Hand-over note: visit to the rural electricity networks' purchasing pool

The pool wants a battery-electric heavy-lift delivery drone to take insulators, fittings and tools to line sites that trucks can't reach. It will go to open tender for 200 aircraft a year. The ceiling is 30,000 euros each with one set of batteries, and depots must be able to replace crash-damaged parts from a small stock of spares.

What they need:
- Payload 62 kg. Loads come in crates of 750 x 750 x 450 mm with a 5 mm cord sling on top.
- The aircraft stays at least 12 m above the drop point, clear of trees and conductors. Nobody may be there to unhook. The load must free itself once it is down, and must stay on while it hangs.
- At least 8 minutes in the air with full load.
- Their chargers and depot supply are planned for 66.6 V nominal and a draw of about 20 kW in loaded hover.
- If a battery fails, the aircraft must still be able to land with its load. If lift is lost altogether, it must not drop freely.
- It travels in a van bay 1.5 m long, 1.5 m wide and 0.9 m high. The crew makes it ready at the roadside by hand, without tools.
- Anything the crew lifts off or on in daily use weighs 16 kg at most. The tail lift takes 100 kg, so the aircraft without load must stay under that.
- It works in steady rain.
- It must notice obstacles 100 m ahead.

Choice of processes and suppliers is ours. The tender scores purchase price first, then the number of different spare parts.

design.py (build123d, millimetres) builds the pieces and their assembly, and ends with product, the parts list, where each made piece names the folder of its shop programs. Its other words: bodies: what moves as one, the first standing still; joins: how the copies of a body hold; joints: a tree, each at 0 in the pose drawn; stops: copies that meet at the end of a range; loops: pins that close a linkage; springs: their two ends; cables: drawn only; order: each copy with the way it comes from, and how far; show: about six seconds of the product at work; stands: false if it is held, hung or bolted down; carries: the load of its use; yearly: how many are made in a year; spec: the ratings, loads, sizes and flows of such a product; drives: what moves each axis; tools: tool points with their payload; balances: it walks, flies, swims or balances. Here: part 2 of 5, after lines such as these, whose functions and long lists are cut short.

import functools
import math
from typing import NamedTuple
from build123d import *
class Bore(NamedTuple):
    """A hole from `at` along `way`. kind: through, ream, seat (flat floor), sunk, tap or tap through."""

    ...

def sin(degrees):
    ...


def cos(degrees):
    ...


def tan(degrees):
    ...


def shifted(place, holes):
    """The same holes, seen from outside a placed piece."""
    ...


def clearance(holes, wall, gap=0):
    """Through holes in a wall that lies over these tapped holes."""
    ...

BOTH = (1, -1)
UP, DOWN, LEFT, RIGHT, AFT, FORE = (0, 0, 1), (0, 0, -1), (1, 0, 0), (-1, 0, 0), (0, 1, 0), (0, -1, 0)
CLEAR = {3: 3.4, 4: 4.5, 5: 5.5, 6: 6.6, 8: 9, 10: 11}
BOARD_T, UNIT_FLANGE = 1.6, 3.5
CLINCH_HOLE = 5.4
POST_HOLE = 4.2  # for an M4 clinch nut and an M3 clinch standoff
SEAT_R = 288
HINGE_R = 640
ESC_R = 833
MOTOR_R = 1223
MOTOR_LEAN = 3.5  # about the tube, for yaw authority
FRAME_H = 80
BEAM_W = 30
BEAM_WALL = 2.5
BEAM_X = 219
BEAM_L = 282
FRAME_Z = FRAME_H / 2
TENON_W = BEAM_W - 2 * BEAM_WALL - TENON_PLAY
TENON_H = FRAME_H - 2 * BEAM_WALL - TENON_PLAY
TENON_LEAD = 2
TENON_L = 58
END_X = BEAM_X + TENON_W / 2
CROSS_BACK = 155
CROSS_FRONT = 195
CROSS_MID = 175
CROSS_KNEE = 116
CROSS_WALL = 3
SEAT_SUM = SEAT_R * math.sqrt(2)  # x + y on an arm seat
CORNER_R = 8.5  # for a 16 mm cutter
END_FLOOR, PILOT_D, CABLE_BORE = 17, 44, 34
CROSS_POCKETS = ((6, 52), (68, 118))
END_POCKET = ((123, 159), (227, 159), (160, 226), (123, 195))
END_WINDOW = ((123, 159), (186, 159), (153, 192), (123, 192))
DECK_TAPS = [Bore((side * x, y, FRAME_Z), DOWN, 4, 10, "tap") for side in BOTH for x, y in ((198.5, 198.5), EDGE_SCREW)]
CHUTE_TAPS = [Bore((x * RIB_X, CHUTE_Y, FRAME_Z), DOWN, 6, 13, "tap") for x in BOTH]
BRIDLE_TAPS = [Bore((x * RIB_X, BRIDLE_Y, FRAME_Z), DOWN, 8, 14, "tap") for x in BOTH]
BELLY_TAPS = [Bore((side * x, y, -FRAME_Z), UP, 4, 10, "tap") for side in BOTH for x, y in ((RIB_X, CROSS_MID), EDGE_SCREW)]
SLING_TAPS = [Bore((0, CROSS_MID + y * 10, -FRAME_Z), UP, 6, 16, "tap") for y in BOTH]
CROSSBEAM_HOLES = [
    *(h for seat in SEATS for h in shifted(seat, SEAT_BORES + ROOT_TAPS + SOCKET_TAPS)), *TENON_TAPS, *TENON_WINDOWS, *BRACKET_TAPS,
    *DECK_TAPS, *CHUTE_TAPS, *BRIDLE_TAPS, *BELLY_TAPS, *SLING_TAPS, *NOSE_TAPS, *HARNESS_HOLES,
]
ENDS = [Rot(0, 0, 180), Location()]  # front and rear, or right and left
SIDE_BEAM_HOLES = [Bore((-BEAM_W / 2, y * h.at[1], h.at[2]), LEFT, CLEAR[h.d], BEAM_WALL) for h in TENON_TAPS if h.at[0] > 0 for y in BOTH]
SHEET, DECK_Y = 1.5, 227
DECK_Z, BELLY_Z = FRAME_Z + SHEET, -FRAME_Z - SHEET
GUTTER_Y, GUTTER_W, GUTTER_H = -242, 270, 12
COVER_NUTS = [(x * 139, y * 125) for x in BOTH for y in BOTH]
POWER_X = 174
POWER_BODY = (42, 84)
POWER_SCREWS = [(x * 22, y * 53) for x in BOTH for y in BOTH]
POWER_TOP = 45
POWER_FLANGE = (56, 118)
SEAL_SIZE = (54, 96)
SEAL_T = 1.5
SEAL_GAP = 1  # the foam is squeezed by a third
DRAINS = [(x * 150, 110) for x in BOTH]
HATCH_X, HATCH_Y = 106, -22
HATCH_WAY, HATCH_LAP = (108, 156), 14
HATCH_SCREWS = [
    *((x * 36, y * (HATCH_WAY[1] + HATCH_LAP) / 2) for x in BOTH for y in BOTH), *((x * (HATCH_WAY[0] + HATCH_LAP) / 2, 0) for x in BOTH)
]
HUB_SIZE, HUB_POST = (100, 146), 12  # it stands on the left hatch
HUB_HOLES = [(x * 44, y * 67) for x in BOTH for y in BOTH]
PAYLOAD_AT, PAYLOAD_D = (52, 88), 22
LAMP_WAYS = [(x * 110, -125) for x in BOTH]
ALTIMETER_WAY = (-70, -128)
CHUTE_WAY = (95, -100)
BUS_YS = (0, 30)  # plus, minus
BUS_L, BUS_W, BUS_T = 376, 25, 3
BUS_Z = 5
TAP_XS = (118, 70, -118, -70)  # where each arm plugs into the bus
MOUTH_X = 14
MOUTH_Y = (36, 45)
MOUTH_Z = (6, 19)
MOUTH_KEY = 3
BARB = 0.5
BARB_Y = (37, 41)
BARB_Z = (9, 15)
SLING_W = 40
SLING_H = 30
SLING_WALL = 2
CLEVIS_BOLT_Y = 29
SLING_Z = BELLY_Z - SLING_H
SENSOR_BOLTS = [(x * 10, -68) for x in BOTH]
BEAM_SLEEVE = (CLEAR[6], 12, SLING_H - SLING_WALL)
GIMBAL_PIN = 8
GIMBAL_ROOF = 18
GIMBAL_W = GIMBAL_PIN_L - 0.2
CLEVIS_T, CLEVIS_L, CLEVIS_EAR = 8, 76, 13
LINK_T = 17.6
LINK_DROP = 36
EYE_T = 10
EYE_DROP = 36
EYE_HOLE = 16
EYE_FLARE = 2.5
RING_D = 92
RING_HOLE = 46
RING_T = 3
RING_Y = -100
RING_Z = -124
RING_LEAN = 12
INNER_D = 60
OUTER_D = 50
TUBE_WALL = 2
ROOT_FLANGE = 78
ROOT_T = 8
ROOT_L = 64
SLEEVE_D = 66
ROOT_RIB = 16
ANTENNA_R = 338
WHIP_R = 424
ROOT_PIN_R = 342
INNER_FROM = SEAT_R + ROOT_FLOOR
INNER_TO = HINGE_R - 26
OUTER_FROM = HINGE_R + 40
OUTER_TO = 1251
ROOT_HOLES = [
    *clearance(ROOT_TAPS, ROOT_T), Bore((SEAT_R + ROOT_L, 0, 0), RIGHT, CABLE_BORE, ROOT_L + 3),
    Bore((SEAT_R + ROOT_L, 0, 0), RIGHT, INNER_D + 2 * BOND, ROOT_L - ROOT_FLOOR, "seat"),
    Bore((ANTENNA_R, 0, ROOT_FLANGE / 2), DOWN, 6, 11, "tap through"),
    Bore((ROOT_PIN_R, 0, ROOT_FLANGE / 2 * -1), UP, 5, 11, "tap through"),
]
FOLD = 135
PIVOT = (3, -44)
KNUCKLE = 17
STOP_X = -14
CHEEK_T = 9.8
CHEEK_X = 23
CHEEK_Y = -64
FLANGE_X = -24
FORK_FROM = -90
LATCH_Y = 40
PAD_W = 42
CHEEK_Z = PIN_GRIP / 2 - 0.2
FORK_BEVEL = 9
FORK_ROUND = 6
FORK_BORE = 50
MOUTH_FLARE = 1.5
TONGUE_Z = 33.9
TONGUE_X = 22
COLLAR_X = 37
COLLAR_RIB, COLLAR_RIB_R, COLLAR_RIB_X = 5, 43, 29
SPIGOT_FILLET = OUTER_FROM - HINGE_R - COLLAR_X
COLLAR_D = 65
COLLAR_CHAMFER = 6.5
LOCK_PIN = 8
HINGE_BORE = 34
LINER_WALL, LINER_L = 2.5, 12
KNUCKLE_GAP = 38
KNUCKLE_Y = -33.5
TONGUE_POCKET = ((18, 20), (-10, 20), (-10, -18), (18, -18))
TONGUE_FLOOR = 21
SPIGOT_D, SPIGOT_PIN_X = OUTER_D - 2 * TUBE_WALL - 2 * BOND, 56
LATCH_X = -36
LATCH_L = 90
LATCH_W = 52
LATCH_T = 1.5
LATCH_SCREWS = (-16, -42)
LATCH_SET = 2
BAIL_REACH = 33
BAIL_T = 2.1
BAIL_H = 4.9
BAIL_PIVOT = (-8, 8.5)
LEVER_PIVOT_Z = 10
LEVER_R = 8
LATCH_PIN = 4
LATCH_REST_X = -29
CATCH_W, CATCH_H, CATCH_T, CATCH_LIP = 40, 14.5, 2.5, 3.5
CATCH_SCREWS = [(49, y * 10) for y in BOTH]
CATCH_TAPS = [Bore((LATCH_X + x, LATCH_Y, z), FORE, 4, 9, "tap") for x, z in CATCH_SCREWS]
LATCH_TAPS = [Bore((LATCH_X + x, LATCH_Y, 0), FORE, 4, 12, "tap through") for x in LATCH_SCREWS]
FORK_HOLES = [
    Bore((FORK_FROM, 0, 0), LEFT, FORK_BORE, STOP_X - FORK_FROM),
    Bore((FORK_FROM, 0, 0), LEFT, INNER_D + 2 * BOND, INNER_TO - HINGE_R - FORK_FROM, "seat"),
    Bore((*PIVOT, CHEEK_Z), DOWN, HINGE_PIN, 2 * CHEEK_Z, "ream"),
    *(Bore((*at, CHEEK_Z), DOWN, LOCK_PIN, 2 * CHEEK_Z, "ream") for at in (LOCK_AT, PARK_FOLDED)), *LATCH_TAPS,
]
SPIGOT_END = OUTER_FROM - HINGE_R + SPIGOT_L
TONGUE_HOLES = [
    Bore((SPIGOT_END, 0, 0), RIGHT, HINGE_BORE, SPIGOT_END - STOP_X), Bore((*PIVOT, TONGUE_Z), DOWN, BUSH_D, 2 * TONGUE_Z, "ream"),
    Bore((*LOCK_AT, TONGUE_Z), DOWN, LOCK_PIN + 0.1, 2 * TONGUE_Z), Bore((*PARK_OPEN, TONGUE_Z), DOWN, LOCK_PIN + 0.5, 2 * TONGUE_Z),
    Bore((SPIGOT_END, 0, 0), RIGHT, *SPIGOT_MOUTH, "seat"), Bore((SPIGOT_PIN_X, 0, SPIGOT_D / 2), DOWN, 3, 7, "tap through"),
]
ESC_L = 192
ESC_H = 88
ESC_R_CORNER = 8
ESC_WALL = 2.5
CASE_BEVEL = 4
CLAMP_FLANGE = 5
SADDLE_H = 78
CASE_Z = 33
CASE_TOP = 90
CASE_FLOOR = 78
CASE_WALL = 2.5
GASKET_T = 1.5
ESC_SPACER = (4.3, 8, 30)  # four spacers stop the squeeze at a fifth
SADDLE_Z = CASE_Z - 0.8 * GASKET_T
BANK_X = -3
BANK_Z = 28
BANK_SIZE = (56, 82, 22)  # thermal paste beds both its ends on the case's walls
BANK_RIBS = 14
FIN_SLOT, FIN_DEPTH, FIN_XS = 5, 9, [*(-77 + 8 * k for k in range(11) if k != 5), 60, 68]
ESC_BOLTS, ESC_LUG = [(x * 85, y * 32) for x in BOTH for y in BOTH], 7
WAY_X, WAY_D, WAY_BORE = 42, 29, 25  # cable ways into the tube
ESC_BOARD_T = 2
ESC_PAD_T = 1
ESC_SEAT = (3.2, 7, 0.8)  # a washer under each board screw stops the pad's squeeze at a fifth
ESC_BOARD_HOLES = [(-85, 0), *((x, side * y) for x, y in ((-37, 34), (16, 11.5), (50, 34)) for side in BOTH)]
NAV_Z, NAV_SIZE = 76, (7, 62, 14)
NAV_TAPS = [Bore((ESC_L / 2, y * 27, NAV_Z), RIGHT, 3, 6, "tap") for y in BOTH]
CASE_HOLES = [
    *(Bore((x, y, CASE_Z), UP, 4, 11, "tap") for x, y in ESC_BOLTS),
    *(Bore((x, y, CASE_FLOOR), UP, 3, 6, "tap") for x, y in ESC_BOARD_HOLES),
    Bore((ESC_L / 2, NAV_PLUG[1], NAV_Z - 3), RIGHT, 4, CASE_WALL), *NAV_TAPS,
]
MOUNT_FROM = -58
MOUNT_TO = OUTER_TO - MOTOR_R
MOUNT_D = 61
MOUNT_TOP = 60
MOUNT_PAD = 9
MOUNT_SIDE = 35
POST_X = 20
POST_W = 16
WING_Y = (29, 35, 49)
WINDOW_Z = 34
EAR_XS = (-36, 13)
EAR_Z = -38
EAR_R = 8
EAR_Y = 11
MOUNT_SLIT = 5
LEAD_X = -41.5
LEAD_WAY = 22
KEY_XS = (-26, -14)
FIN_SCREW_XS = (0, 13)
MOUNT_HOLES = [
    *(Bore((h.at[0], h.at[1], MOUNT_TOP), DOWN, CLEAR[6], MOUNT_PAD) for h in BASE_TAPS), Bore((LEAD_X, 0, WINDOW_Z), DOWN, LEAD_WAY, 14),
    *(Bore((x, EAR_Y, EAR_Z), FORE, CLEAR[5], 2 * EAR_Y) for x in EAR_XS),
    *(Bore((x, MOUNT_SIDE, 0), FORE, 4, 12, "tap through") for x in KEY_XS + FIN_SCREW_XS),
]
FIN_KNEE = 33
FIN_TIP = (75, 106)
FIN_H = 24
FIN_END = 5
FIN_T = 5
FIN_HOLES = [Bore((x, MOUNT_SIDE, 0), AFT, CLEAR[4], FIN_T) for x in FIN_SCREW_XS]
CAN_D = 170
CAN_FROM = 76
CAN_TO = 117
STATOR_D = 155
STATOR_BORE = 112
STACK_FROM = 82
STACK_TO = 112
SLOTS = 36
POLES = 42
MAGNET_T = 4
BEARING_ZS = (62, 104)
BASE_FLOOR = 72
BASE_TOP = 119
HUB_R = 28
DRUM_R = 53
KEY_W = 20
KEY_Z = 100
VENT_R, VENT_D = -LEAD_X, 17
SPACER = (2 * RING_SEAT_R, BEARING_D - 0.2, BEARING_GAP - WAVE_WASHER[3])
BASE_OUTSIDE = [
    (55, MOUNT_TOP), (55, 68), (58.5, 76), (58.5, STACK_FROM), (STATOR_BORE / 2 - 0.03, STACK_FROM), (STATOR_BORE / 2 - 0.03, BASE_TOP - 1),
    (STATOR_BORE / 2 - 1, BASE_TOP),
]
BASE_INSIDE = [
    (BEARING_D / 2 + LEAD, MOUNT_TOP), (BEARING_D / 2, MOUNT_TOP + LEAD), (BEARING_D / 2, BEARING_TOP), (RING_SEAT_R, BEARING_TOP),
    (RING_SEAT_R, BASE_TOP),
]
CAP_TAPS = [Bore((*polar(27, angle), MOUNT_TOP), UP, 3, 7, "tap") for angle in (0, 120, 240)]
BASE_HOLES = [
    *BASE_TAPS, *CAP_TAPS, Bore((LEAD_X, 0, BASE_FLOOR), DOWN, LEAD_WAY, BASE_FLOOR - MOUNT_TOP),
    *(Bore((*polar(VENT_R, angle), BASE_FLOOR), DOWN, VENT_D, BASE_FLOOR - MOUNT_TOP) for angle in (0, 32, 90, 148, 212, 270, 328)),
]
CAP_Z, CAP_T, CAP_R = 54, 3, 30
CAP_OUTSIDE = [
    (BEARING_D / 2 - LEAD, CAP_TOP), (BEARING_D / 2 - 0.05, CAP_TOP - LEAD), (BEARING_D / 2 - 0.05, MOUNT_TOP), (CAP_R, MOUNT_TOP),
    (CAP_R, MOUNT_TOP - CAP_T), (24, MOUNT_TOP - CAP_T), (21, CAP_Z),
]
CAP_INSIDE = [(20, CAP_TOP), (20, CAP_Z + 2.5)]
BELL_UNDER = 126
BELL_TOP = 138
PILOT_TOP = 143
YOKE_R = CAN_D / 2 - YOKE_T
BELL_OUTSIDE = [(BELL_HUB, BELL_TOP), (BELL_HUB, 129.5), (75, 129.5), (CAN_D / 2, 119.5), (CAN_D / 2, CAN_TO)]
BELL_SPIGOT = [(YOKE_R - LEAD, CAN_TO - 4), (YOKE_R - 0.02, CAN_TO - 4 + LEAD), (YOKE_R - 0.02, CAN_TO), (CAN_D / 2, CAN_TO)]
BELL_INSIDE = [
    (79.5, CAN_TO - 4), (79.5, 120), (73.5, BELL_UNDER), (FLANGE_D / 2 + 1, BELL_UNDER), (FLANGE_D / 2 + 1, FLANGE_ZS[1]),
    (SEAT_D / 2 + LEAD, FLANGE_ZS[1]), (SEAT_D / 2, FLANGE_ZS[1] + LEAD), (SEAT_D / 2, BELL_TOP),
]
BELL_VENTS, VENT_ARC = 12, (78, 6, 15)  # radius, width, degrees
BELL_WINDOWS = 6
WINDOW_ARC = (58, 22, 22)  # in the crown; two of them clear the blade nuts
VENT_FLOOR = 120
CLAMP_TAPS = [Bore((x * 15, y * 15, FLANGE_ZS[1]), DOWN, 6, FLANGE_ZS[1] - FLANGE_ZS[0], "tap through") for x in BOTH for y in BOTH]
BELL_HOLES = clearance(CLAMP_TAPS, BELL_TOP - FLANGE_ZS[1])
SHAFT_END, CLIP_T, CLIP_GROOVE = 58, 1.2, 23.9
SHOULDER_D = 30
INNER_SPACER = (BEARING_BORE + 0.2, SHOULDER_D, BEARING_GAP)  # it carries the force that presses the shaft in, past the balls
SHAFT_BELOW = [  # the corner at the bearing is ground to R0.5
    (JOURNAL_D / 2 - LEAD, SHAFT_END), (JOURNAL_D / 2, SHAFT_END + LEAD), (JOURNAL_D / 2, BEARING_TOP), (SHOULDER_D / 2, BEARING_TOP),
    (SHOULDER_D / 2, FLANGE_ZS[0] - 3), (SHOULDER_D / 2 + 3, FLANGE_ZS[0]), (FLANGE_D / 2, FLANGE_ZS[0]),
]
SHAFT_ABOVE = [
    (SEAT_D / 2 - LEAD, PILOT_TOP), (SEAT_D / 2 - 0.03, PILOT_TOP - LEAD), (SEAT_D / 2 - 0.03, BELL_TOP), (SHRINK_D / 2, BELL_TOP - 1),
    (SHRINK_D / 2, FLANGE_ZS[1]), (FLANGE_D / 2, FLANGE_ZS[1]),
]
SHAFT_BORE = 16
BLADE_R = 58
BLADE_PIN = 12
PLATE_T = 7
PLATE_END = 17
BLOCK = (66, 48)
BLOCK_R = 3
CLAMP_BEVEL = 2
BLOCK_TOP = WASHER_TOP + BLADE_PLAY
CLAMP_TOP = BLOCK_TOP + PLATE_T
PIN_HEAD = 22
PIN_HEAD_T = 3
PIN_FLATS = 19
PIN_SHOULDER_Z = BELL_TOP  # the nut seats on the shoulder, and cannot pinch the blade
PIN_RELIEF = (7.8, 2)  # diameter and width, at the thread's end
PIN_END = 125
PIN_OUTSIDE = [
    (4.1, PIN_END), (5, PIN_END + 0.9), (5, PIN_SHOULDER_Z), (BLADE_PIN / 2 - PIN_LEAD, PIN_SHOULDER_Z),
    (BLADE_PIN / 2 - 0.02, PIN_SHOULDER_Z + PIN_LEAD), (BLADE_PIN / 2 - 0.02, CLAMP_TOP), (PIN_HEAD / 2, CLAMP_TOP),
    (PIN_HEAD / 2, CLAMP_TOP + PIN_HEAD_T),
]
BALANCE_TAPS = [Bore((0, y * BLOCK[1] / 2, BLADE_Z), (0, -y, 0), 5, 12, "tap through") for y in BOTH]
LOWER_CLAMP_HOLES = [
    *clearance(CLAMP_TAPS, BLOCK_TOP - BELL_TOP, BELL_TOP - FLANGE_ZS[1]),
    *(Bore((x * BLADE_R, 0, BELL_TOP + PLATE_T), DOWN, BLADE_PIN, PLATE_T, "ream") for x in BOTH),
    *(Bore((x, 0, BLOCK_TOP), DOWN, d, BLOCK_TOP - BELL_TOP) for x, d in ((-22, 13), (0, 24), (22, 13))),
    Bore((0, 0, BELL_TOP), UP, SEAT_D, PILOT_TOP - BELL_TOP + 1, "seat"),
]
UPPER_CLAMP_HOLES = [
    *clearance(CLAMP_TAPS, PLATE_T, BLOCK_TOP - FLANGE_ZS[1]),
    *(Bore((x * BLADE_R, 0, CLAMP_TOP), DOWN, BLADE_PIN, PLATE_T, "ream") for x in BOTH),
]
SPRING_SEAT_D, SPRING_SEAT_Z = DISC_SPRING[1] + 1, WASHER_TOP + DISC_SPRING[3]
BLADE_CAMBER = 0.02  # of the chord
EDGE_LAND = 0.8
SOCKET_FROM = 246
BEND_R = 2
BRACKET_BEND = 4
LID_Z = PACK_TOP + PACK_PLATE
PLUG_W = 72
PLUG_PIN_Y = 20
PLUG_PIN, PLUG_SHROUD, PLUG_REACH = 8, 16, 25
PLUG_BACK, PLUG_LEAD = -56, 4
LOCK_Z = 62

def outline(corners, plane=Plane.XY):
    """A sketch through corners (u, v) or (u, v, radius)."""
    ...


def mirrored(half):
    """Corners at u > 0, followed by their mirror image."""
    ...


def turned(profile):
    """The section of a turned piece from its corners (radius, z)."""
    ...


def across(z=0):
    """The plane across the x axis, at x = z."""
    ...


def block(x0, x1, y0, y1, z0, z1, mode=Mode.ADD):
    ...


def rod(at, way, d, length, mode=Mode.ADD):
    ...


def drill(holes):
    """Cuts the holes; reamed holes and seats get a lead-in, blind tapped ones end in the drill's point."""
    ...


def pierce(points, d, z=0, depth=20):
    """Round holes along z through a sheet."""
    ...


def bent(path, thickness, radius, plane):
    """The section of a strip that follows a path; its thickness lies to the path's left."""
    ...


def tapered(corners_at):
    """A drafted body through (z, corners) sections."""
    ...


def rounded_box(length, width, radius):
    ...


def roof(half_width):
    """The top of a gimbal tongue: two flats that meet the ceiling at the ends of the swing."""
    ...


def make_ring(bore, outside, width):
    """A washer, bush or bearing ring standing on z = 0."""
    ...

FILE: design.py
def make_eye_bolt():
    """DIN 580 M8."""
    with BuildPart() as bolt:
        revolve(turned([(0, -13), (3.2, -13), (4, -12.2), (4, 0), (10, 0), (10, 2.7), (2.2, 6), (0, 6)]), Axis.Z)
        with Locations(Location((0, 0, 18), (90, 0, 0))):
            Torus(14, 4)
    return bolt.part


def make_panel_nut(d, flats, height):
    with BuildPart() as nut:
        with BuildSketch():
            RegularPolygon(flats / 2, 6, major_radius=False)
            Circle(d / 2, mode=Mode.SUBTRACT)
        extrude(amount=height)
    return nut.part


# Over-centre latch: its back on z = 0, the lever's pivot along y, the bail toward +x


def make_latch_base():
    lever = LATCH_W - 9
    wide, ear = lever - 2 * LATCH_T - 0.3, LEVER_R - LATCH_T - 0.3
    with BuildPart() as base:
        extrude(outline([(ear, wide / 2), (-51, wide / 2, 8), (-51, -wide / 2, 8), (ear, -wide / 2)]), amount=LATCH_T, dir=UP)
        extrude(
            outline([(-ear, 0), (ear, 0), (ear, LEVER_PIVOT_Z + ear, ear - 0.1), (-ear, LEVER_PIVOT_Z + ear, ear - 0.1)], Plane.XZ),
            amount=wide / 2, both=True,
        )
        block(-10, 10, LATCH_T - wide / 2, wide / 2 - LATCH_T, LATCH_T, 30, Mode.SUBTRACT)
        with BuildSketch():
            with Locations(*[(x, 0) for x in LATCH_SCREWS]):
                SlotCenterToCenter(LATCH_SET, CLEAR[4])  # slid in these to set the pull
        extrude(amount=LATCH_T, mode=Mode.SUBTRACT)
        block(LATCH_REST_X, LATCH_REST_X + LATCH_T, -10, 10, 0, LEVER_PIVOT_Z + LEVER_R - LATCH_T)  # the shut lever rests on this tab
        rod((0, -lever / 2 - 0.7, LEVER_PIVOT_Z), AFT, LATCH_PIN, lever + 1.4)
        for side in BOTH:
            rod((0, side * (lever / 2 + 0.1), LEVER_PIVOT_Z), (0, side, 0), 6.4, 0.6)
    return base.part


def make_latch_lever():
    wide, top, tail = LATCH_W - 9, LEVER_PIVOT_Z + LEVER_R, BAIL_REACH - LATCH_L
    with BuildPart() as lever:
        extrude(
            outline([(LEVER_R - 1, top, 7), (tail, top), (tail, top - 3), (BAIL_PIVOT[0] - 2, 3.5, 4), (LEVER_R - 1, 3.5, 6)], Plane.XZ),
            amount=wide / 2, both=True,
        )
        block(tail, LEVER_R, LATCH_T - wide / 2, wide / 2 - LATCH_T, 0, top - LATCH_T, Mode.SUBTRACT)
        block(0, LEVER_R, LATCH_T - wide / 2, wide / 2 - LATCH_T, 0, top, Mode.SUBTRACT)
        pierce([(x, 0) for x in LATCH_SCREWS], 9, top, 3)  # for the driver
        rod((0, -wide, LEVER_PIVOT_Z), AFT, LATCH_PIN + 0.1, 2 * wide, Mode.SUBTRACT)
        rod((BAIL_PIVOT[0], -wide, BAIL_PIVOT[1]), AFT, 3.6, 2 * wide, Mode.SUBTRACT)
    return lever.part


def make_latch_bail():
    x, z = BAIL_PIVOT
    path = [(x - 2, -LATCH_W / 2), (BAIL_REACH, -LATCH_W / 2), (BAIL_REACH, LATCH_W / 2), (x - 2, LATCH_W / 2)]
    with BuildPart() as bail:
        extrude(bent(path, BAIL_T, 3, Plane.XY.offset(z)), amount=BAIL_H / 2, both=True)
        for side in BOTH:
            rod((x, side * (LATCH_W / 2 - 1), z), (0, -side, 0), 3.5, 5)
    return bail.part


def make_latch_keeper():
    """Its lip keeps the bail in until the lever is opened."""
    face = BAIL_REACH - BAIL_T
    path = [(face + CATCH_LIP, CATCH_H), (face - CATCH_T, CATCH_H), (face - CATCH_T, 0), (TONGUE_X - LATCH_X - 1, 0)]
    with BuildPart() as keeper:
        extrude(bent(path, CATCH_T, 1, Plane.XZ), amount=CATCH_W / 2, both=True)
        pierce(CATCH_SCREWS, CLEAR[4])
    return keeper.part


# Centre frame


def make_crossbeam():
    # The rear one; the front one is the same, turned round
    inner, shoulder, seat = END_X - TENON_W, BEAM_L / 2, SEAT_SUM - END_X
    tip = shoulder - TENON_L
    half = [
        (inner, CROSS_BACK, CORNER_R), (inner, tip, 2 * TENON_LEAD), (END_X, tip, 2 * TENON_LEAD), (END_X, seat), (seat, END_X),
        (CROSS_KNEE + END_X - CROSS_FRONT, END_X, 6), (CROSS_KNEE, CROSS_FRONT, 12),
    ]
    with BuildPart() as beam:
        extrude(outline(mirrored(half)), amount=FRAME_Z, both=True)
        for z in BOTH:
            step = [(tip, z * (TENON_H / 2 - TENON_LEAD)), (tip + TENON_LEAD, z * TENON_H / 2), (shoulder, z * TENON_H / 2)]
            extrude(outline([*step, (shoulder, z * FRAME_Z), (tip, z * FRAME_Z)], Plane.YZ), amount=END_X, both=True, mode=Mode.SUBTRACT)
        for side in BOTH:
            for near, far in CROSS_POCKETS:
                with BuildSketch():
                    with Locations((side * (near + far) / 2, CROSS_MID)):
                        RectangleRounded(far - near, CROSS_FRONT - CROSS_BACK - 2 * CROSS_WALL, CORNER_R)
                extrude(amount=FRAME_Z, both=True, mode=Mode.SUBTRACT)
            extrude(
                outline([(side * x, y, CORNER_R) for x, y in END_POCKET], Plane.XY.offset(END_FLOOR - FRAME_Z)), amount=FRAME_H, dir=UP,
                mode=Mode.SUBTRACT,
            )
            extrude(outline([(side * x, y, CORNER_R) for x, y in END_WINDOW]), amount=FRAME_Z, dir=DOWN, mode=Mode.SUBTRACT)
        drill(CROSSBEAM_HOLES)
    return beam.part


def make_side_beam():
    with BuildPart() as beam:
        with BuildSketch(Plane.XZ):
            RectangleRounded(BEAM_W, FRAME_H, 2)
            Rectangle(BEAM_W - 2 * BEAM_WALL, FRAME_H - 2 * BEAM_WALL, mode=Mode.SUBTRACT)
        extrude(amount=BEAM_L / 2, both=True)
        drill(SIDE_BEAM_HOLES)
    return beam.part


def both_ends(holes):
    """Where a crossbeam's holes lie in plan, front and rear."""
    return [hole.at[:2] for end in ENDS for hole in shifted(end, holes)]


def power_points(points):
    return [(side * POWER_X + x, y) for side in BOTH for x, y in points]


def deck_strip():
    return [(GUTTER_Y, GUTTER_H), (GUTTER_Y, 0), (DECK_Y, 0)], SHEET, BEND_R, Plane.YZ


def make_deck():
    # Closes the centre bay. Its front lip is a gutter under the seam of the covers, and sheds rain beside the avionics
    edge = BEAM_X + BEAM_W / 2 - 3
    half = [(SEAT_SUM - DECK_Y - 1, -DECK_Y), (edge, edge + 1 - SEAT_SUM), (edge, SEAT_SUM - edge - 1), (SEAT_SUM - DECK_Y - 1, DECK_Y)]
    with BuildPart() as deck:
        extrude(outline([(x, y, 4) for x, y in mirrored(half)]), amount=SHEET, dir=UP)
        extrude(bent(*deck_strip()), amount=GUTTER_W / 2, both=True)
        with BuildSketch():
            with Locations(*power_points([(0, 0)])):
                RectangleRounded(POWER_BODY[0] + 1, POWER_BODY[1] + 1, 2)
        extrude(amount=SHEET, mode=Mode.SUBTRACT)
        pierce(both_ends(DECK_TAPS), CLEAR[4])
        pierce(both_ends(CHUTE_TAPS), CLEAR[6])
        pierce(both_ends(BRIDLE_TAPS), CLEAR[8])
        pierce(COVER_NUTS + power_points(POWER_SCREWS), CLINCH_HOLE)
        pierce([CHUTE_WAY], 10)
    return deck.part


def hatch_points(points):
    return [(side * HATCH_X + x, HATCH_Y + y) for side in BOTH for x, y in points]


def make_belly():
    """Closes the centre bay from below."""
    edge, side = BEAM_X + BEAM_W / 2 - 3, CROSS_FRONT - 1
    with BuildPart() as belly:
        with BuildSketch():
            RectangleRounded(2 * edge, 2 * side, 4)
            with PolarLocations(SOCKET_FROM + 39, 4, 45):
                RectangleRounded(80, 43, 3, mode=Mode.SUBTRACT)  # round the leg sockets
            with PolarLocations(SEAT_R + 15, 4, 45):
                Rectangle(40, 120, mode=Mode.SUBTRACT)
            with Locations(*hatch_points([(0, 0)])):
                RectangleRounded(*HATCH_WAY, 4, mode=Mode.SUBTRACT)
        extrude(amount=SHEET)
        pierce(both_ends(BELLY_TAPS), CLEAR[4])
        pierce(both_ends(SLING_TAPS) + [(0, y * CLEVIS_BOLT_Y) for y in BOTH], CLEAR[6])
        pierce(SENSOR_BOLTS, CLEAR[5])
        pierce(hatch_points(HATCH_SCREWS), CLINCH_HOLE)
        pierce([PAYLOAD_AT], PAYLOAD_D + 0.3)
        pierce(LAMP_WAYS + [ALTIMETER_WAY], 10)
        pierce(DRAINS, 6)
    return belly.part


def make_hatch():
    # Opens the way to the plugs in the bay. The left one carries the hub board; in the right one the same holes drain
    with BuildPart() as hatch:
        with BuildSketch():
            RectangleRounded(*(size + 2 * HATCH_LAP for size in HATCH_WAY), 12)
        extrude(amount=SHEET)
        pierce(HATCH_SCREWS, CLEAR[4])
        pierce(HUB_HOLES, POST_HOLE)
    return hatch.part


def make_bus_bar():
    with BuildPart() as bar:
        with BuildSketch():
            RectangleRounded(BUS_L, BUS_W, 4)
        extrude(amount=BUS_T)
        pierce([(x, 0) for x in (POWER_X, -POWER_X, *TAP_XS)], CLEAR[6])
    return bar.part


def make_power_socket():
    # Blind-mating socket; plus in the middle and minus on both sides, so that it fits either way round
    with BuildPart() as socket:
        extrude(outline(rounded_box(*POWER_FLANGE, 5), Plane.XY.offset(DECK_Z)), amount=POWER_TOP - DECK_Z, dir=UP)
        block(-POWER_FLANGE[0], POWER_FLANGE[0], -SEAL_SIZE[1] / 2 - 0.5, SEAL_SIZE[1] / 2 + 0.5, DECK_Z, DECK_Z + SEAL_GAP, Mode.SUBTRACT)
        block(-POWER_BODY[0] / 2, POWER_BODY[0] / 2, -POWER_BODY[1] / 2, POWER_BODY[1] / 2, BUS_Z + BUS_T, POWER_TOP)
        for side in BOTH:
            extrude(
                outline([(-12, POWER_TOP), (12, POWER_TOP), (12, LOCK_Z + 10, 9), (-12, LOCK_Z + 10, 9)], Plane.XZ.offset(side * CHEEK_Z)),
                amount=CHEEK_Z - PLUG_W / 2 - 0.5, dir=(0, side, 0),
            )
            gap, top = side * (PLUG_W / 2 + 0.5), LOCK_Z + 10
            lead_in = [(gap, top - PLUG_LEAD), (gap + side * PLUG_LEAD, top), (gap, top)]
            extrude(outline(lead_in, Plane.YZ), amount=POWER_BODY[0], both=True, mode=Mode.SUBTRACT)
            well = make_ring(PLUG_PIN, PLUG_SHROUD + 0.2, PLUG_REACH)  # its pin ends in an insulating cap, under the rim
            add(Pos(0, side * PLUG_PIN_Y, LID_Z - PLUG_REACH - 2) * well, mode=Mode.SUBTRACT)
            drill([Bore((0, side * PLUG_PIN_Y, POWER_TOP), DOWN, PLUG_SHROUD + 0.2, 3, "seat")])
        pierce(POWER_SCREWS, CLEAR[4], DECK_Z, 5)
        drill([Bore((0, -CHEEK_Z, LOCK_Z), AFT, LOCK_PIN, 2 * CHEEK_Z)])
        for y in (-BUS_YS[1], 0, BUS_YS[1]):
            rod((0, y, BUS_Z + BUS_T), UP, 6, 11, Mode.SUBTRACT)
    return socket.part


SOCKET_SEAL = rounded_box(*SEAL_SIZE, 3), rounded_box(POWER_BODY[0] + 1, POWER_BODY[1] + 1, 1.5)


def make_socket_seal():
    # Keeps rain off the bus bars
    with BuildPart() as seal:
        extrude(outline(SOCKET_SEAL[0]), amount=SEAL_T, dir=UP)
        extrude(outline(SOCKET_SEAL[1]), amount=SEAL_T, dir=UP, mode=Mode.SUBTRACT)
    return seal.part


def make_arm_socket():
    # Keyed 300 A socket that stands on the bus bars, its mouth toward +y
    with BuildPart() as socket:
        extrude(outline(rounded_box(36, 90, 3)), amount=22, dir=UP)
        block(-MOUTH_X, MOUTH_X, *MOUTH_Y, *MOUTH_Z, Mode.SUBTRACT)
        block(MOUTH_X - MOUTH_KEY, MOUTH_X, *MOUTH_Y, MOUTH_Z[1] - MOUTH_KEY, MOUTH_Z[1])
        block(-MOUTH_X - 2 * BARB, MOUTH_X + 2 * BARB, *BARB_Y, *BARB_Z, Mode.SUBTRACT)
        for y in (-BUS_YS[1], 0, BUS_YS[1]):
            rod((0, y, 0), UP, 6, 11, Mode.SUBTRACT)
    return socket.part


def make_arm_plug():
    # One corner is its key; a barb on each side latches in the socket
    with BuildPart() as plug:
        block(-MOUTH_X, MOUTH_X, *MOUTH_Y, *MOUTH_Z)
        block(MOUTH_X - MOUTH_KEY, MOUTH_X, *MOUTH_Y, MOUTH_Z[1] - MOUTH_KEY, MOUTH_Z[1], Mode.SUBTRACT)
        with BuildSketch(Plane.XY.offset(BARB_Z[0])):
            Polygon((-MOUTH_X, BARB_Y[0]), (MOUTH_X, BARB_Y[0]), (MOUTH_X + BARB, BARB_Y[1]), (-MOUTH_X - BARB, BARB_Y[1]), align=None)
        extrude(amount=BARB_Z[1] - BARB_Z[0])
        block(-14.5, 14.5, MOUTH_Y[1], 70, 5, 20)
    return plug.part


def make_payload_socket():
    with BuildPart() as socket:
        revolve(
            turned(
                [
                    (0, 12), (PAYLOAD_D / 2, 12), (PAYLOAD_D / 2, 0), (17, 0), (17, -4), (14, -4), (14, -34), (16, -34), (16, -60),
                    (12, -64), (0, -64),
                ]
            ),
            Axis.Z,
        )
    return socket.part


def make_hub_board():
    with BuildPart() as board:
        with BuildSketch():
            RectangleRounded(*HUB_SIZE, 3)
        extrude(amount=BOARD_T)
        pierce(HUB_HOLES, 3.2)
    return board.part


# Sling


BEAM_BOLTS = [*both_ends(SLING_TAPS), *((0, y * CLEVIS_BOLT_Y) for y in BOTH), *SENSOR_BOLTS]
SLING_BEAM_HOLES = [
    Bore((x, y, z * SLING_H / 2), (0, 0, -z), d, SLING_WALL) for x, y in BEAM_BOLTS for z, d in ((1, CLEAR[6]), (-1, BEAM_SLEEVE[1] + 0.1))
]
CLEVIS_HOLES = [
    *(Bore((0, y * CLEVIS_BOLT_Y, GIMBAL_ROOF), UP, CLEAR[6], CLEVIS_T) for y in BOTH),
    Bore((0, GIMBAL_W / 2, 0), FORE, GIMBAL_PIN, GIMBAL_W, "ream"),
]
CROSS_LINK_HOLES = [
    Bore((0, LINK_T / 2, 0), FORE, GIMBAL_PIN, LINK_T, "ream"), Bore((GIMBAL_W / 2, 0, -LINK_DROP), RIGHT, GIMBAL_PIN, GIMBAL_W, "ream")
]
LINE_EYE_HOLES = [Bore((EYE_T / 2, 0, 0), RIGHT, GIMBAL_PIN, EYE_T, "ream"), Bore((EYE_T / 2, 0, -EYE_DROP), RIGHT, EYE_HOLE, EYE_T)]


def make_sling_beam():
    with BuildPart() as beam:
        with BuildSketch(Plane.XZ):
            RectangleRounded(SLING_W, SLING_H, 2)
            Rectangle(SLING_W - 2 * SLING_WALL, SLING_H - 2 * SLING_WALL, mode=Mode.SUBTRACT)
        extrude(amount=CROSS_FRONT - 1, both=True)
        drill(SLING_BEAM_HOLES)
    return beam.part


def make_beam_sleeve():
    # Keeps a bolt from crushing the sling beam
    return make_ring(*BEAM_SLEEVE)


def make_clevis():
    with BuildPart() as clevis:
        extrude(outline(rounded_box(SLING_W, CLEVIS_L, 6), Plane.XY.offset(GIMBAL_ROOF)), amount=CLEVIS_T, dir=UP)
        ear = [(CLEVIS_EAR, GIMBAL_ROOF), (-CLEVIS_EAR, GIMBAL_ROOF), (-CLEVIS_EAR, -CLEVIS_EAR, 12), (CLEVIS_EAR, -CLEVIS_EAR, 12)]
        extrude(outline(ear, Plane.XZ), amount=GIMBAL_W / 2, both=True)
        block(-20, 20, -LINK_T / 2 - 0.1, LINK_T / 2 + 0.1, -20, GIMBAL_ROOF, Mode.SUBTRACT)
        drill(CLEVIS_HOLES)
    return clevis.part


def make_cross_link():
    with BuildPart() as link:
        extrude(outline(mirrored([(GIMBAL_W / 2, -LINK_DROP - 10), *roof(GIMBAL_W / 2)]), Plane.XZ), amount=LINK_T / 2, both=True)
        block(-EYE_T / 2 - 0.1, EYE_T / 2 + 0.1, -20, 20, -2 * LINK_DROP, GIMBAL_ROOF - LINK_DROP, Mode.SUBTRACT)
        drill(CROSS_LINK_HOLES)
    return link.part


def make_line_eye():
    with BuildPart() as eye:
        extrude(outline(mirrored([(16, -EYE_DROP - 17, 15), *roof(16)]), Plane.YZ), amount=EYE_T / 2, both=True)
        drill(LINE_EYE_HOLES)
        # Spares the line
        chamfer([edge for edge in eye.edges().filter_by(GeomType.CIRCLE) if abs(edge.radius - EYE_HOLE / 2) < 0.01], EYE_FLARE)
    return eye.part


RING_AT = Pos(0, RING_Y, RING_Z) * Rot(-RING_LEAN, 0, 0)
ALTIMETER_SCREWS = [(x * 32, 0) for x in BOTH]


def ring_strip():
    web, tip = RING_Y + RING_D / 2 + 6, RING_Y - RING_D / 2
    slope = lambda y: (y, RING_Z - (y - RING_Y) * tan(RING_LEAN))
    return [slope(tip), slope(web), (web, SLING_Z), (SENSOR_BOLTS[0][1] - 10, SLING_Z)], RING_T, BRACKET_BEND, Plane.YZ


def make_sensor_ring():
    """Bright bracket of the downward radar."""
    with BuildPart() as ring:
        extrude(bent(*ring_strip()), amount=RING_D / 2, both=True)
        with BuildSketch(Plane(RING_AT)):
            Rectangle(RING_D + 2, RING_D, align=(Align.CENTER, Align.MAX))
            Circle(RING_D / 2, mode=Mode.SUBTRACT)
            Circle(RING_HOLE / 2)
            with Locations(*ALTIMETER_SCREWS):
                Circle(CLEAR[3] / 2)
        extrude(amount=2 * RING_T, both=True, mode=Mode.SUBTRACT)
        pierce(SENSOR_BOLTS, CLEAR[5], SLING_Z, 4)
    return ring.part


def make_altimeter():
    with BuildPart() as unit:
        revolve(
            turned([(0, -1), (RING_HOLE / 2 - 2, -1), (RING_HOLE / 2 - 0.5, RING_T), (37, RING_T), (37, 10), (30, 20), (0, 20)]), Axis.Z
        )
        for x, y in ALTIMETER_SCREWS:
            rod((x, y, RING_T), UP, 3, 9, Mode.SUBTRACT)
    return unit.part


# Arm


def make_arm_root():
    with BuildPart() as root:
        extrude(outline(rounded_box(ROOT_FLANGE, ROOT_FLANGE, 6), across(SEAT_R)), amount=ROOT_T, dir=LEFT)
        with BuildSketch(across(SEAT_R)):
            Circle(SLEEVE_D / 2)
            Rectangle(ROOT_RIB, ROOT_FLANGE)
            make_hull()
        extrude(amount=ROOT_L)
        rod((SEAT_R, 0, 0), RIGHT, PILOT_D - 0.1, 3)
        drill(ROOT_HOLES)
    return root.part


def make_inner_tube():
    with BuildPart() as tube:
        rod((INNER_FROM, 0, 0), LEFT, INNER_D, INNER_TO - INNER_FROM)
        rod((INNER_FROM, 0, 0), LEFT, INNER_D - 2 * TUBE_WALL, INNER_TO - INNER_FROM, Mode.SUBTRACT)
        drill(
            [
                Bore((ROOT_PIN_R, 0, 0), DOWN, 5.2, INNER_D), Bore((WHIP_R, 0, 0), DOWN, 6, INNER_D),
                Bore((ANTENNA_R, 0, 0), UP, 6, INNER_D), *(Bore((HINGE_R + tap.at[0], 0, 0), AFT, 4.2, INNER_D) for tap in LATCH_TAPS),
            ]
        )
    return tube.part


def make_outer_tube():
    """One key hole for each lean of the motor."""
    with BuildPart() as tube:
        rod((OUTER_FROM, 0, 0), LEFT, OUTER_D, OUTER_TO - OUTER_FROM)
        rod((OUTER_FROM, 0, 0), LEFT, OUTER_D - 2 * TUBE_WALL, OUTER_TO - OUTER_FROM, Mode.SUBTRACT)
        drill(
            [
                Bore((HINGE_R + SPIGOT_PIN_X, 0, 0), UP, 3.2, OUTER_D), Bore((MOTOR_R + LEAD_X, 0, 0), UP, LEAD_WAY + 0.3, OUTER_D),
                *(Bore((ESC_R + x * WAY_X, 0, 0), FORE, WAY_D + 0.3, OUTER_D) for x in BOTH),
                *(Bore((MOTOR_R + x, 0, 0), (0, cos(MOTOR_LEAN), spin * sin(MOTOR_LEAN)), 4.2, OUTER_D) for x, spin in zip(KEY_XS, BOTH)),
            ]
        )
    return tube.part


def flare(bore, way):
    """Spares the cables at a mouth of the fold."""
    add(Solid.make_cone(bore / 2 + MOUTH_FLARE, bore / 2, MOUTH_FLARE, Plane((STOP_X, 0, 0), z_dir=way)), mode=Mode.SUBTRACT)


def make_hinge_fork():
    edge = CHEEK_Y
    with BuildPart() as fork:
        extrude(outline([(FLANGE_X, LATCH_Y), (FLANGE_X, edge), (CHEEK_X, edge, 7), (CHEEK_X, LATCH_Y, 10)]), amount=CHEEK_Z, both=True)
        block(STOP_X, CHEEK_X, edge, LATCH_Y, CHEEK_T - CHEEK_Z, CHEEK_Z - CHEEK_T, Mode.SUBTRACT)
        extrude(
            outline([(y, z * CHEEK_Z, FORK_ROUND) for y, z in ((edge, 1), (edge, -1), (LATCH_Y, -1), (LATCH_Y, 1))], Plane.YZ),
            amount=-FLANGE_X, both=True, mode=Mode.INTERSECT,
        )
        for z in BOTH:
            extrude(
                outline([(FLANGE_X, z * CHEEK_Z), (FLANGE_X + FORK_BEVEL, z * CHEEK_Z), (FLANGE_X, z * (CHEEK_Z - FORK_BEVEL))], Plane.XZ),
                amount=2 * CHEEK_Z, both=True, mode=Mode.SUBTRACT,
            )
        with BuildSketch(across(FORK_FROM)):
            Circle(SLEEVE_D / 2)
            Rectangle(LATCH_Y, PAD_W, align=(Align.MIN, Align.CENTER))
            make_hull()
        extrude(amount=FLANGE_X - FORK_FROM)
        drill(FORK_HOLES)
        flare(FORK_BORE, RIGHT)
    return fork.part


def make_hinge_tongue():
    """One flat meets the fork when the arm is open, the other when it is folded."""
    x, y = PIVOT
    apex = y - KNUCKLE * tan(FOLD / 2)
    heel = apex + (TONGUE_X - STOP_X) * tan(FOLD - 90)
    bevel = COLLAR_X - COLLAR_CHAMFER
    with BuildPart() as tongue:
        extrude(
            outline([(STOP_X, LATCH_Y), (STOP_X, apex, KNUCKLE + 0.5), (TONGUE_X, heel), (TONGUE_X, LATCH_Y)]), amount=TONGUE_Z, both=True
        )
        profile = [
            (COLLAR_RIB_X, 0), (COLLAR_RIB_X, COLLAR_D / 2), (bevel, COLLAR_D / 2), (COLLAR_X, COLLAR_D / 2 - COLLAR_CHAMFER),
            (COLLAR_X, SPIGOT_D / 2, SPIGOT_FILLET), (SPIGOT_END - 1, SPIGOT_D / 2), (SPIGOT_END, SPIGOT_D / 2 - 1), (SPIGOT_END, 0),
        ]
        with BuildSketch(across(TONGUE_X)) as ribs:
            Circle(SLEEVE_D / 2)
            for angle in (45, -45):
                Rectangle(2 * COLLAR_RIB_R, COLLAR_RIB, rotation=angle)
            fillet(ribs.vertices().filter_by(lambda corner: abs(corner.X * corner.Y) > 1 and corner.center().length < COLLAR_RIB_R), 10.5)
        extrude(amount=COLLAR_RIB_X - TONGUE_X)
        revolve(outline(profile), Axis.X)
        block(STOP_X, TONGUE_X, 2 * CHEEK_Y, KNUCKLE_Y, -KNUCKLE_GAP / 2, KNUCKLE_GAP / 2, Mode.SUBTRACT)
        for z in BOTH:
            extrude(
                outline([(*corner, 6.5) for corner in TONGUE_POCKET], Plane.XY.offset(z * TONGUE_FLOOR)), amount=TONGUE_Z, dir=(0, 0, z),
                mode=Mode.SUBTRACT,
            )
        drill(TONGUE_HOLES + CATCH_TAPS)
        flare(HINGE_BORE, LEFT)
    return tongue.part


def make_liner(bore):
    # Keeps the leads off the metal at a mouth of the fold; the mouth is at z = 0
    r = bore / 2
    section = [(r + MOUTH_FLARE - 0.2, -0.2), (r, -MOUTH_FLARE), (r, -LINER_L), (r - LINER_WALL, -LINER_L, 1), (r - LINER_WALL, -0.2, 3)]
    with BuildPart() as liner:
        revolve(turned(section), Axis.Z)
    return liner.part


def make_gnss_antenna():
    with BuildPart() as antenna:
        revolve(turned([(0, -8), (3, -8), (3, 0), (15, 0), (16, 4), (16, 70), (13, 75), (13, 114, 3), (0, 114)]), Axis.Z)
    return antenna.part


def make_whip_antenna():
    """Its foot is bonded to the underside of the tube."""
    with BuildPart() as whip:
        revolve(
            turned([(0, -26), (2.9, -26), (2.9, -28), (8, -28), (8, -36), (4.5, -40), (4.5, -60), (3.5, -62), (3.5, -120, 3), (0, -120)]),
            Axis.Z,
        )
        with BuildSketch(Plane.YZ):
            Circle(INNER_D / 2)
            Circle(INNER_D / 2 - 3, mode=Mode.SUBTRACT)
            Rectangle(5.9, 2 * INNER_D, mode=Mode.SUBTRACT)
        extrude(amount=10, both=True, mode=Mode.SUBTRACT)
        for side in BOTH:
            block(side * 2.9, side * 10, -3, 3, -INNER_D / 2, 0, Mode.SUBTRACT)
    return whip.part


# Speed controller


def saddle_body(wall=0):
    """The saddle without its hollow; with a wall, that hollow."""
    size = lambda length, height: rounded_box(length - 2 * wall, height - 2 * wall, ESC_R_CORNER - wall)
    with BuildPart() as body:
        add(tapered([(0.5 + wall, size(ESC_L - 4, SADDLE_H)), (SADDLE_Z - 10, size(ESC_L - 1, ESC_H - 1)), (SADDLE_Z, size(ESC_L, ESC_H))]))
        rod((-ESC_L, 0, 0), LEFT, OUTER_D + 2 * wall, 2 * ESC_L, Mode.SUBTRACT)
        if not wall:
            for x in BOTH:
                rod((x * WAY_X, 0, 19), UP, WAY_D, 8)  # hollow spigots locate it in the tube
    return body.part


def make_controller_saddle():
    with BuildPart() as saddle:
        add(saddle_body())
        hollow = saddle_body(ESC_WALL)
        for x in BOTH:
            rib = tapered([(0, rounded_box(2, 2 * ESC_H, 0.2)), (BANK_Z, rounded_box(1.4, 2 * ESC_H, 0.2))])  # carries the capacitor bank
            hollow -= Pos(BANK_X + x * BANK_RIBS, 0, 0) * rib
        add(hollow, mode=Mode.SUBTRACT)
        for x in BOTH:
            add(Solid.make_cone(WAY_BORE / 2, WAY_BORE / 2 + 0.3, 12, Plane((x * WAY_X, 0, 18))), mode=Mode.SUBTRACT)
        pierce(ESC_BOLTS, CLEAR[4], 0, 5)
    return saddle.part


def clamp_body():
    with BuildPart() as body:
        rod((-ESC_L, 0, 0), LEFT, OUTER_D + 6, 2 * ESC_L)
        block(-ESC_L, ESC_L, -SADDLE_H / 2, SADDLE_H / 2, -CLAMP_FLANGE, 0)
        add(
            tapered(
                [(-30, rounded_box(ESC_L - 6, SADDLE_H - 1.5, ESC_R_CORNER)), (-0.5, rounded_box(ESC_L - 4, SADDLE_H - 0.2, ESC_R_CORNER))]
            ),
            mode=Mode.INTERSECT,
        )
    return body.part


def make_controller_clamp():
    with BuildPart() as clamp:
        add(clamp_body())
        rod((-ESC_L, 0, 0), LEFT, OUTER_D, 2 * ESC_L, Mode.SUBTRACT)
        pierce(ESC_BOLTS, CLEAR[4], 0, 5)
    return clamp.part


def case_room(inset=0):
    """The plan of the controller's pocket, between the four screw lugs."""
    x, y = ESC_L / 2 - CASE_WALL - inset, ESC_H / 2 - CASE_WALL - inset
    u, v = ESC_BOLTS[0][0] - ESC_LUG - inset, ESC_BOLTS[0][1] - ESC_LUG - inset
    return mirrored([(u, -y, 5.5), (u, -v, 5), (x, -v, 5.5), (x, v, 5.5), (u, v, 5), (u, y, 5.5)])


def make_controller_case():
    with BuildPart() as case:
        extrude(outline(rounded_box(ESC_L, ESC_H, ESC_R_CORNER), Plane.XY.offset(CASE_Z)), amount=CASE_TOP - CASE_Z, dir=UP)
        chamfer(case.edges().group_by(Axis.Z)[-1], CASE_BEVEL)
        extrude(outline(case_room(), Plane.XY.offset(CASE_Z)), amount=CASE_FLOOR - CASE_Z, dir=UP, mode=Mode.SUBTRACT)
        with Locations(*[(x, 0, CASE_TOP) for x in FIN_XS]):
            Box(FIN_SLOT, 2 * ESC_H, 2 * FIN_DEPTH, mode=Mode.SUBTRACT)
        drill(CASE_HOLES)
    return case.part

def make_controller_gasket():
    with BuildPart() as gasket:
        extrude(outline(rounded_box(ESC_L, ESC_H, ESC_R_CORNER)), amount=GASKET_T, dir=UP)
        extrude(outline(case_room(0.3)), amount=GASKET_T, dir=UP, mode=Mode.SUBTRACT)
        pierce(ESC_BOLTS, ESC_SPACER[1])
    return gasket.part


def make_capacitor_bank():
    with BuildPart() as bank:
        extrude(outline(rounded_box(*BANK_SIZE[:2], 3)), amount=BANK_SIZE[2], dir=UP)
    return bank.part


def make_controller_board():
    with BuildPart() as board:
        extrude(outline(case_room(2)), amount=ESC_BOARD_T, dir=UP)
        pierce(ESC_BOARD_HOLES, 3.2)
    return board.part


def make_thermal_pad():
    with BuildPart() as pad:
        extrude(outline(case_room(2)), amount=ESC_PAD_T, dir=UP)
        pierce(ESC_BOARD_HOLES, ESC_SEAT[1] + 0.5)
    return pad.part


def make_navigation_lamp():
    with BuildPart() as lamp:
        extrude(outline(rounded_box(NAV_SIZE[1], NAV_SIZE[2], 4), Plane.YZ), amount=NAV_SIZE[0], dir=LEFT)
        fillet(lamp.edges().group_by(Axis.X)[-1], 1)
        drill([Bore((0, tap.at[1], 0), LEFT, CLEAR[3], NAV_SIZE[0]) for tap in NAV_TAPS])
    return lamp.part


# Motor


def mount_section():
    """The extruded section: a ring, two wings with pads, a rib for the ears, and a flat on each side."""
    inner, outer, tip = WING_Y
    half = [
        (EAR_Y, EAR_Z - EAR_R, 1), (EAR_Y, -28.5, 2), (21.5, -21.5, 20), (MOUNT_SIDE, -8, 2), (MOUNT_SIDE, 8, 2), (28, 20, 6),
        (outer, 42, 10), (outer, MOUNT_TOP - MOUNT_PAD, 1), (tip, MOUNT_TOP - MOUNT_PAD, 1), (tip, MOUNT_TOP, 1),
        (inner + 1.5, MOUNT_TOP, 1), (inner + 1.5, 50, 5), (inner - 1, 42, 10), (19, 26, 3), (10, MOUNT_D / 2, 10),
    ]
    with BuildSketch(Plane.YZ) as section:
        add(outline(mirrored(half)))
        Circle(OUTER_D / 2, mode=Mode.SUBTRACT)
    return section.sketch


def make_motor_mount():
    near, far = POST_X - POST_W / 2, POST_X + POST_W / 2
    with BuildPart() as mount:
        extrude(Pos(MOUNT_FROM, 0, 0) * mount_section(), amount=MOUNT_TO - MOUNT_FROM, dir=LEFT)
        block(-near, near, -60, 60, WINDOW_Z, MOUNT_TOP, Mode.SUBTRACT)
        block(MOUNT_FROM, -far, -60, 60, WINDOW_Z, MOUNT_TOP, Mode.SUBTRACT)
        for x0, x1 in ((MOUNT_FROM, EAR_XS[0] - EAR_R), (EAR_XS[0] + EAR_R, EAR_XS[1] - EAR_R), (EAR_XS[1] + EAR_R, MOUNT_TO)):
            block(x0, x1, -20, 20, -MOUNT_D, -MOUNT_D / 2, Mode.SUBTRACT)
        block(MOUNT_FROM, MOUNT_TO, -MOUNT_SLIT / 2, MOUNT_SLIT / 2, -MOUNT_D, 0, Mode.SUBTRACT)
        drill(MOUNT_HOLES)
    return mount.part


def fin_strip():
    return [(FIN_SCREW_XS[0] - 6, MOUNT_SIDE), (FIN_KNEE, MOUNT_SIDE), FIN_TIP], FIN_T, FIN_T, Plane.XY


def make_tip_fin():
    """The small bright fin beside each front motor."""
    way = Vector(FIN_TIP[0] - FIN_KNEE, FIN_TIP[1] - MOUNT_SIDE)
    with BuildPart() as fin:
        extrude(bent(*fin_strip()), amount=FIN_H / 2, both=True)
        wing = Plane((FIN_KNEE, MOUNT_SIDE, 0), x_dir=way, z_dir=way.cross(Vector(UP)))
        extrude(
            outline([(16, FIN_H / 2), (way.length + 1, FIN_END - FIN_H / 2), (way.length + 1, FIN_H), (16, FIN_H)], wing), amount=2 * FIN_T,
            both=True, mode=Mode.SUBTRACT,
        )
        drill(FIN_HOLES)
    return fin.part


def make_motor_base():
    with BuildPart() as base:
        revolve(turned(BASE_OUTSIDE + BASE_INSIDE[::-1]), Axis.Z)
        with BuildSketch(Plane.XY.offset(BASE_FLOOR)):
            Circle(DRUM_R)
            Circle(HUB_R, mode=Mode.SUBTRACT)
        extrude(amount=BASE_TOP, mode=Mode.SUBTRACT)
        block(-STATOR_BORE, -VENT_R, -KEY_W / 2, KEY_W / 2, KEY_Z, BASE_TOP, Mode.SUBTRACT)  # keys the stator by its terminal block
        drill(BASE_HOLES)
    return base.part


def make_stator():
    # Laminated stack with its coils and terminal block
    with BuildPart() as stator:
        with BuildSketch(Plane.XY.offset(STACK_FROM)):
            Circle(STATOR_D / 2)
            with PolarLocations(STATOR_D / 2 - 6, SLOTS, 180 / SLOTS):
                Rectangle(14, 2.4, mode=Mode.SUBTRACT)
            Circle(STATOR_BORE / 2, mode=Mode.SUBTRACT)
        extrude(amount=STACK_TO - STACK_FROM)
        with BuildSketch(Plane.XY.offset(STACK_FROM - 5)):
            with PolarLocations(STATOR_D / 2 - 8.5, SLOTS):
                Rectangle(12, 8)
        extrude(amount=STACK_TO - STACK_FROM + 10)
        block(-STATOR_BORE / 2 - 1, 10 - VENT_R, 0.1 - KEY_W / 2, KEY_W / 2 - 0.1, KEY_Z + 1, STACK_TO)
    return stator.part


def make_magnet_ring():
    # The magnets on their spacing cage
    with BuildPart() as ring:
        with BuildSketch(Plane.XY.offset(STACK_FROM)):
            Circle(YOKE_R - 0.05)
            Circle(YOKE_R - MAGNET_T, mode=Mode.SUBTRACT)
            with PolarLocations(YOKE_R - MAGNET_T, POLES):
                Rectangle(5, 2, mode=Mode.SUBTRACT)
        extrude(amount=STACK_TO - STACK_FROM)
    return ring.part


def make_rotor_yoke():
    with BuildPart() as yoke:
        revolve(turned([(YOKE_R, CAN_FROM), (CAN_D / 2, CAN_FROM), (CAN_D / 2, CAN_TO), (YOKE_R, CAN_TO)]), Axis.Z)
    return yoke.part


def make_motor_bell():
    with BuildPart() as bell:
        revolve(turned(BELL_OUTSIDE + BELL_SPIGOT[-2::-1] + BELL_INSIDE), Axis.Z)
        for count, (radius, width, degrees), floor in ((BELL_VENTS, VENT_ARC, VENT_FLOOR), (BELL_WINDOWS, WINDOW_ARC, BELL_UNDER - 1)):
            with BuildSketch(Plane.XY.offset(floor)):
                for k in range(count):
                    SlotArc(CenterArc((0, 0), radius, 360 * k / count - degrees / 2, degrees, mode=Mode.PRIVATE), width)
            extrude(amount=20, mode=Mode.SUBTRACT)
        drill(BELL_HOLES)
    return bell.part


def make_motor_shaft():
    with BuildPart() as shaft:
        revolve(turned([(SHAFT_BORE / 2, SHAFT_END), *SHAFT_BELOW, *SHAFT_ABOVE[::-1], (SHAFT_BORE / 2, PILOT_TOP)]), Axis.Z)
        add(Pos(0, 0, BEARING_ZS[0] - CLIP_T - 0.1) * make_ring(CLIP_GROOVE, SHOULDER_D, CLIP_T + 0.1), mode=Mode.SUBTRACT)
        drill(CLAMP_TAPS)
    return shaft.part


def make_bearing_spacer():
    return make_ring(*SPACER)


def make_inner_spacer():
    return make_ring(*INNER_SPACER)


def make_bearing_cover():
    with BuildPart() as cover:
        revolve(turned([*CAP_OUTSIDE, (0, CAP_Z), (0, CAP_INSIDE[1][1]), *CAP_INSIDE[::-1]]), Axis.Z)
        drill(clearance(CAP_TAPS, CAP_T))
    return cover.part


# Rotor


def clamp_plate(z):
    with BuildSketch(Plane.XY.offset(z)) as plate:
        Rectangle(*BLOCK)
        with Locations((BLADE_R, 0), (-BLADE_R, 0)):
            Circle(PLATE_END + 5)
        make_hull()
    return plate.sketch


def make_lower_clamp():
    with BuildPart() as clamp:
        extrude(clamp_plate(BELL_TOP), amount=PLATE_T)
        extrude(outline(rounded_box(*BLOCK, BLOCK_R), Plane.XY.offset(BELL_TOP)), amount=BLOCK_TOP - BELL_TOP, dir=UP)
        drill(LOWER_CLAMP_HOLES + BALANCE_TAPS)
    return clamp.part


def make_upper_clamp():
    with BuildPart() as clamp:
        extrude(clamp_plate(BLOCK_TOP), amount=PLATE_T)
        chamfer(clamp.edges().group_by(Axis.Z)[-1], CLAMP_BEVEL)
        for x in BOTH:
            rod((x * BLADE_R, 0, SPRING_SEAT_Z), DOWN, SPRING_SEAT_D, PLATE_T, Mode.SUBTRACT)
        drill(UPPER_CLAMP_HOLES)
    return clamp.part


def make_blade_pin():
    with BuildPart() as pin:
        revolve(turned([(0, PIN_END), *PIN_OUTSIDE, (0, CLAMP_TOP + PIN_HEAD_T)]), Axis.Z)
        add(Pos(0, 0, PIN_SHOULDER_Z - PIN_RELIEF[1]) * make_ring(PIN_RELIEF[0], BLADE_PIN, PIN_RELIEF[1]), mode=Mode.SUBTRACT)
        block(-PIN_HEAD, PIN_HEAD, -PIN_FLATS / 2, PIN_FLATS / 2, 0, 2 * CLAMP_TOP, Mode.INTERSECT)
    return pin.part


def blade_skin(row, side, spin):
    """One side of a blade section, from the middle of the leading edge to the middle of the trailing edge."""
    x, chord, lead, pitch, thick, height, foil, crest = row
    points, middle = [], []
    for k in range(13):
        s = (1 - cos(15 * k)) / 2
        oval = math.sqrt(max(s * (1 - s), 0)) * 2
        aerofoil = math.sqrt(s / crest) * ((1 - s) / (1 - crest)) ** ((1 / crest - 1) / 2)
        y = lead - s * chord
        camber = height + y * tan(pitch) + foil * 4 * BLADE_CAMBER * chord * s * (1 - s)
        middle.append(Vector(x, spin * y, camber))
        points.append(middle[-1] + Vector(0, 0, side * (EDGE_LAND + (thick - EDGE_LAND) * (oval + foil * (aerofoil - oval))) / 2))
    return [Edge.make_line(middle[0], points[0]), Edge.make_spline(points), Edge.make_line(points[-1], middle[-1])]
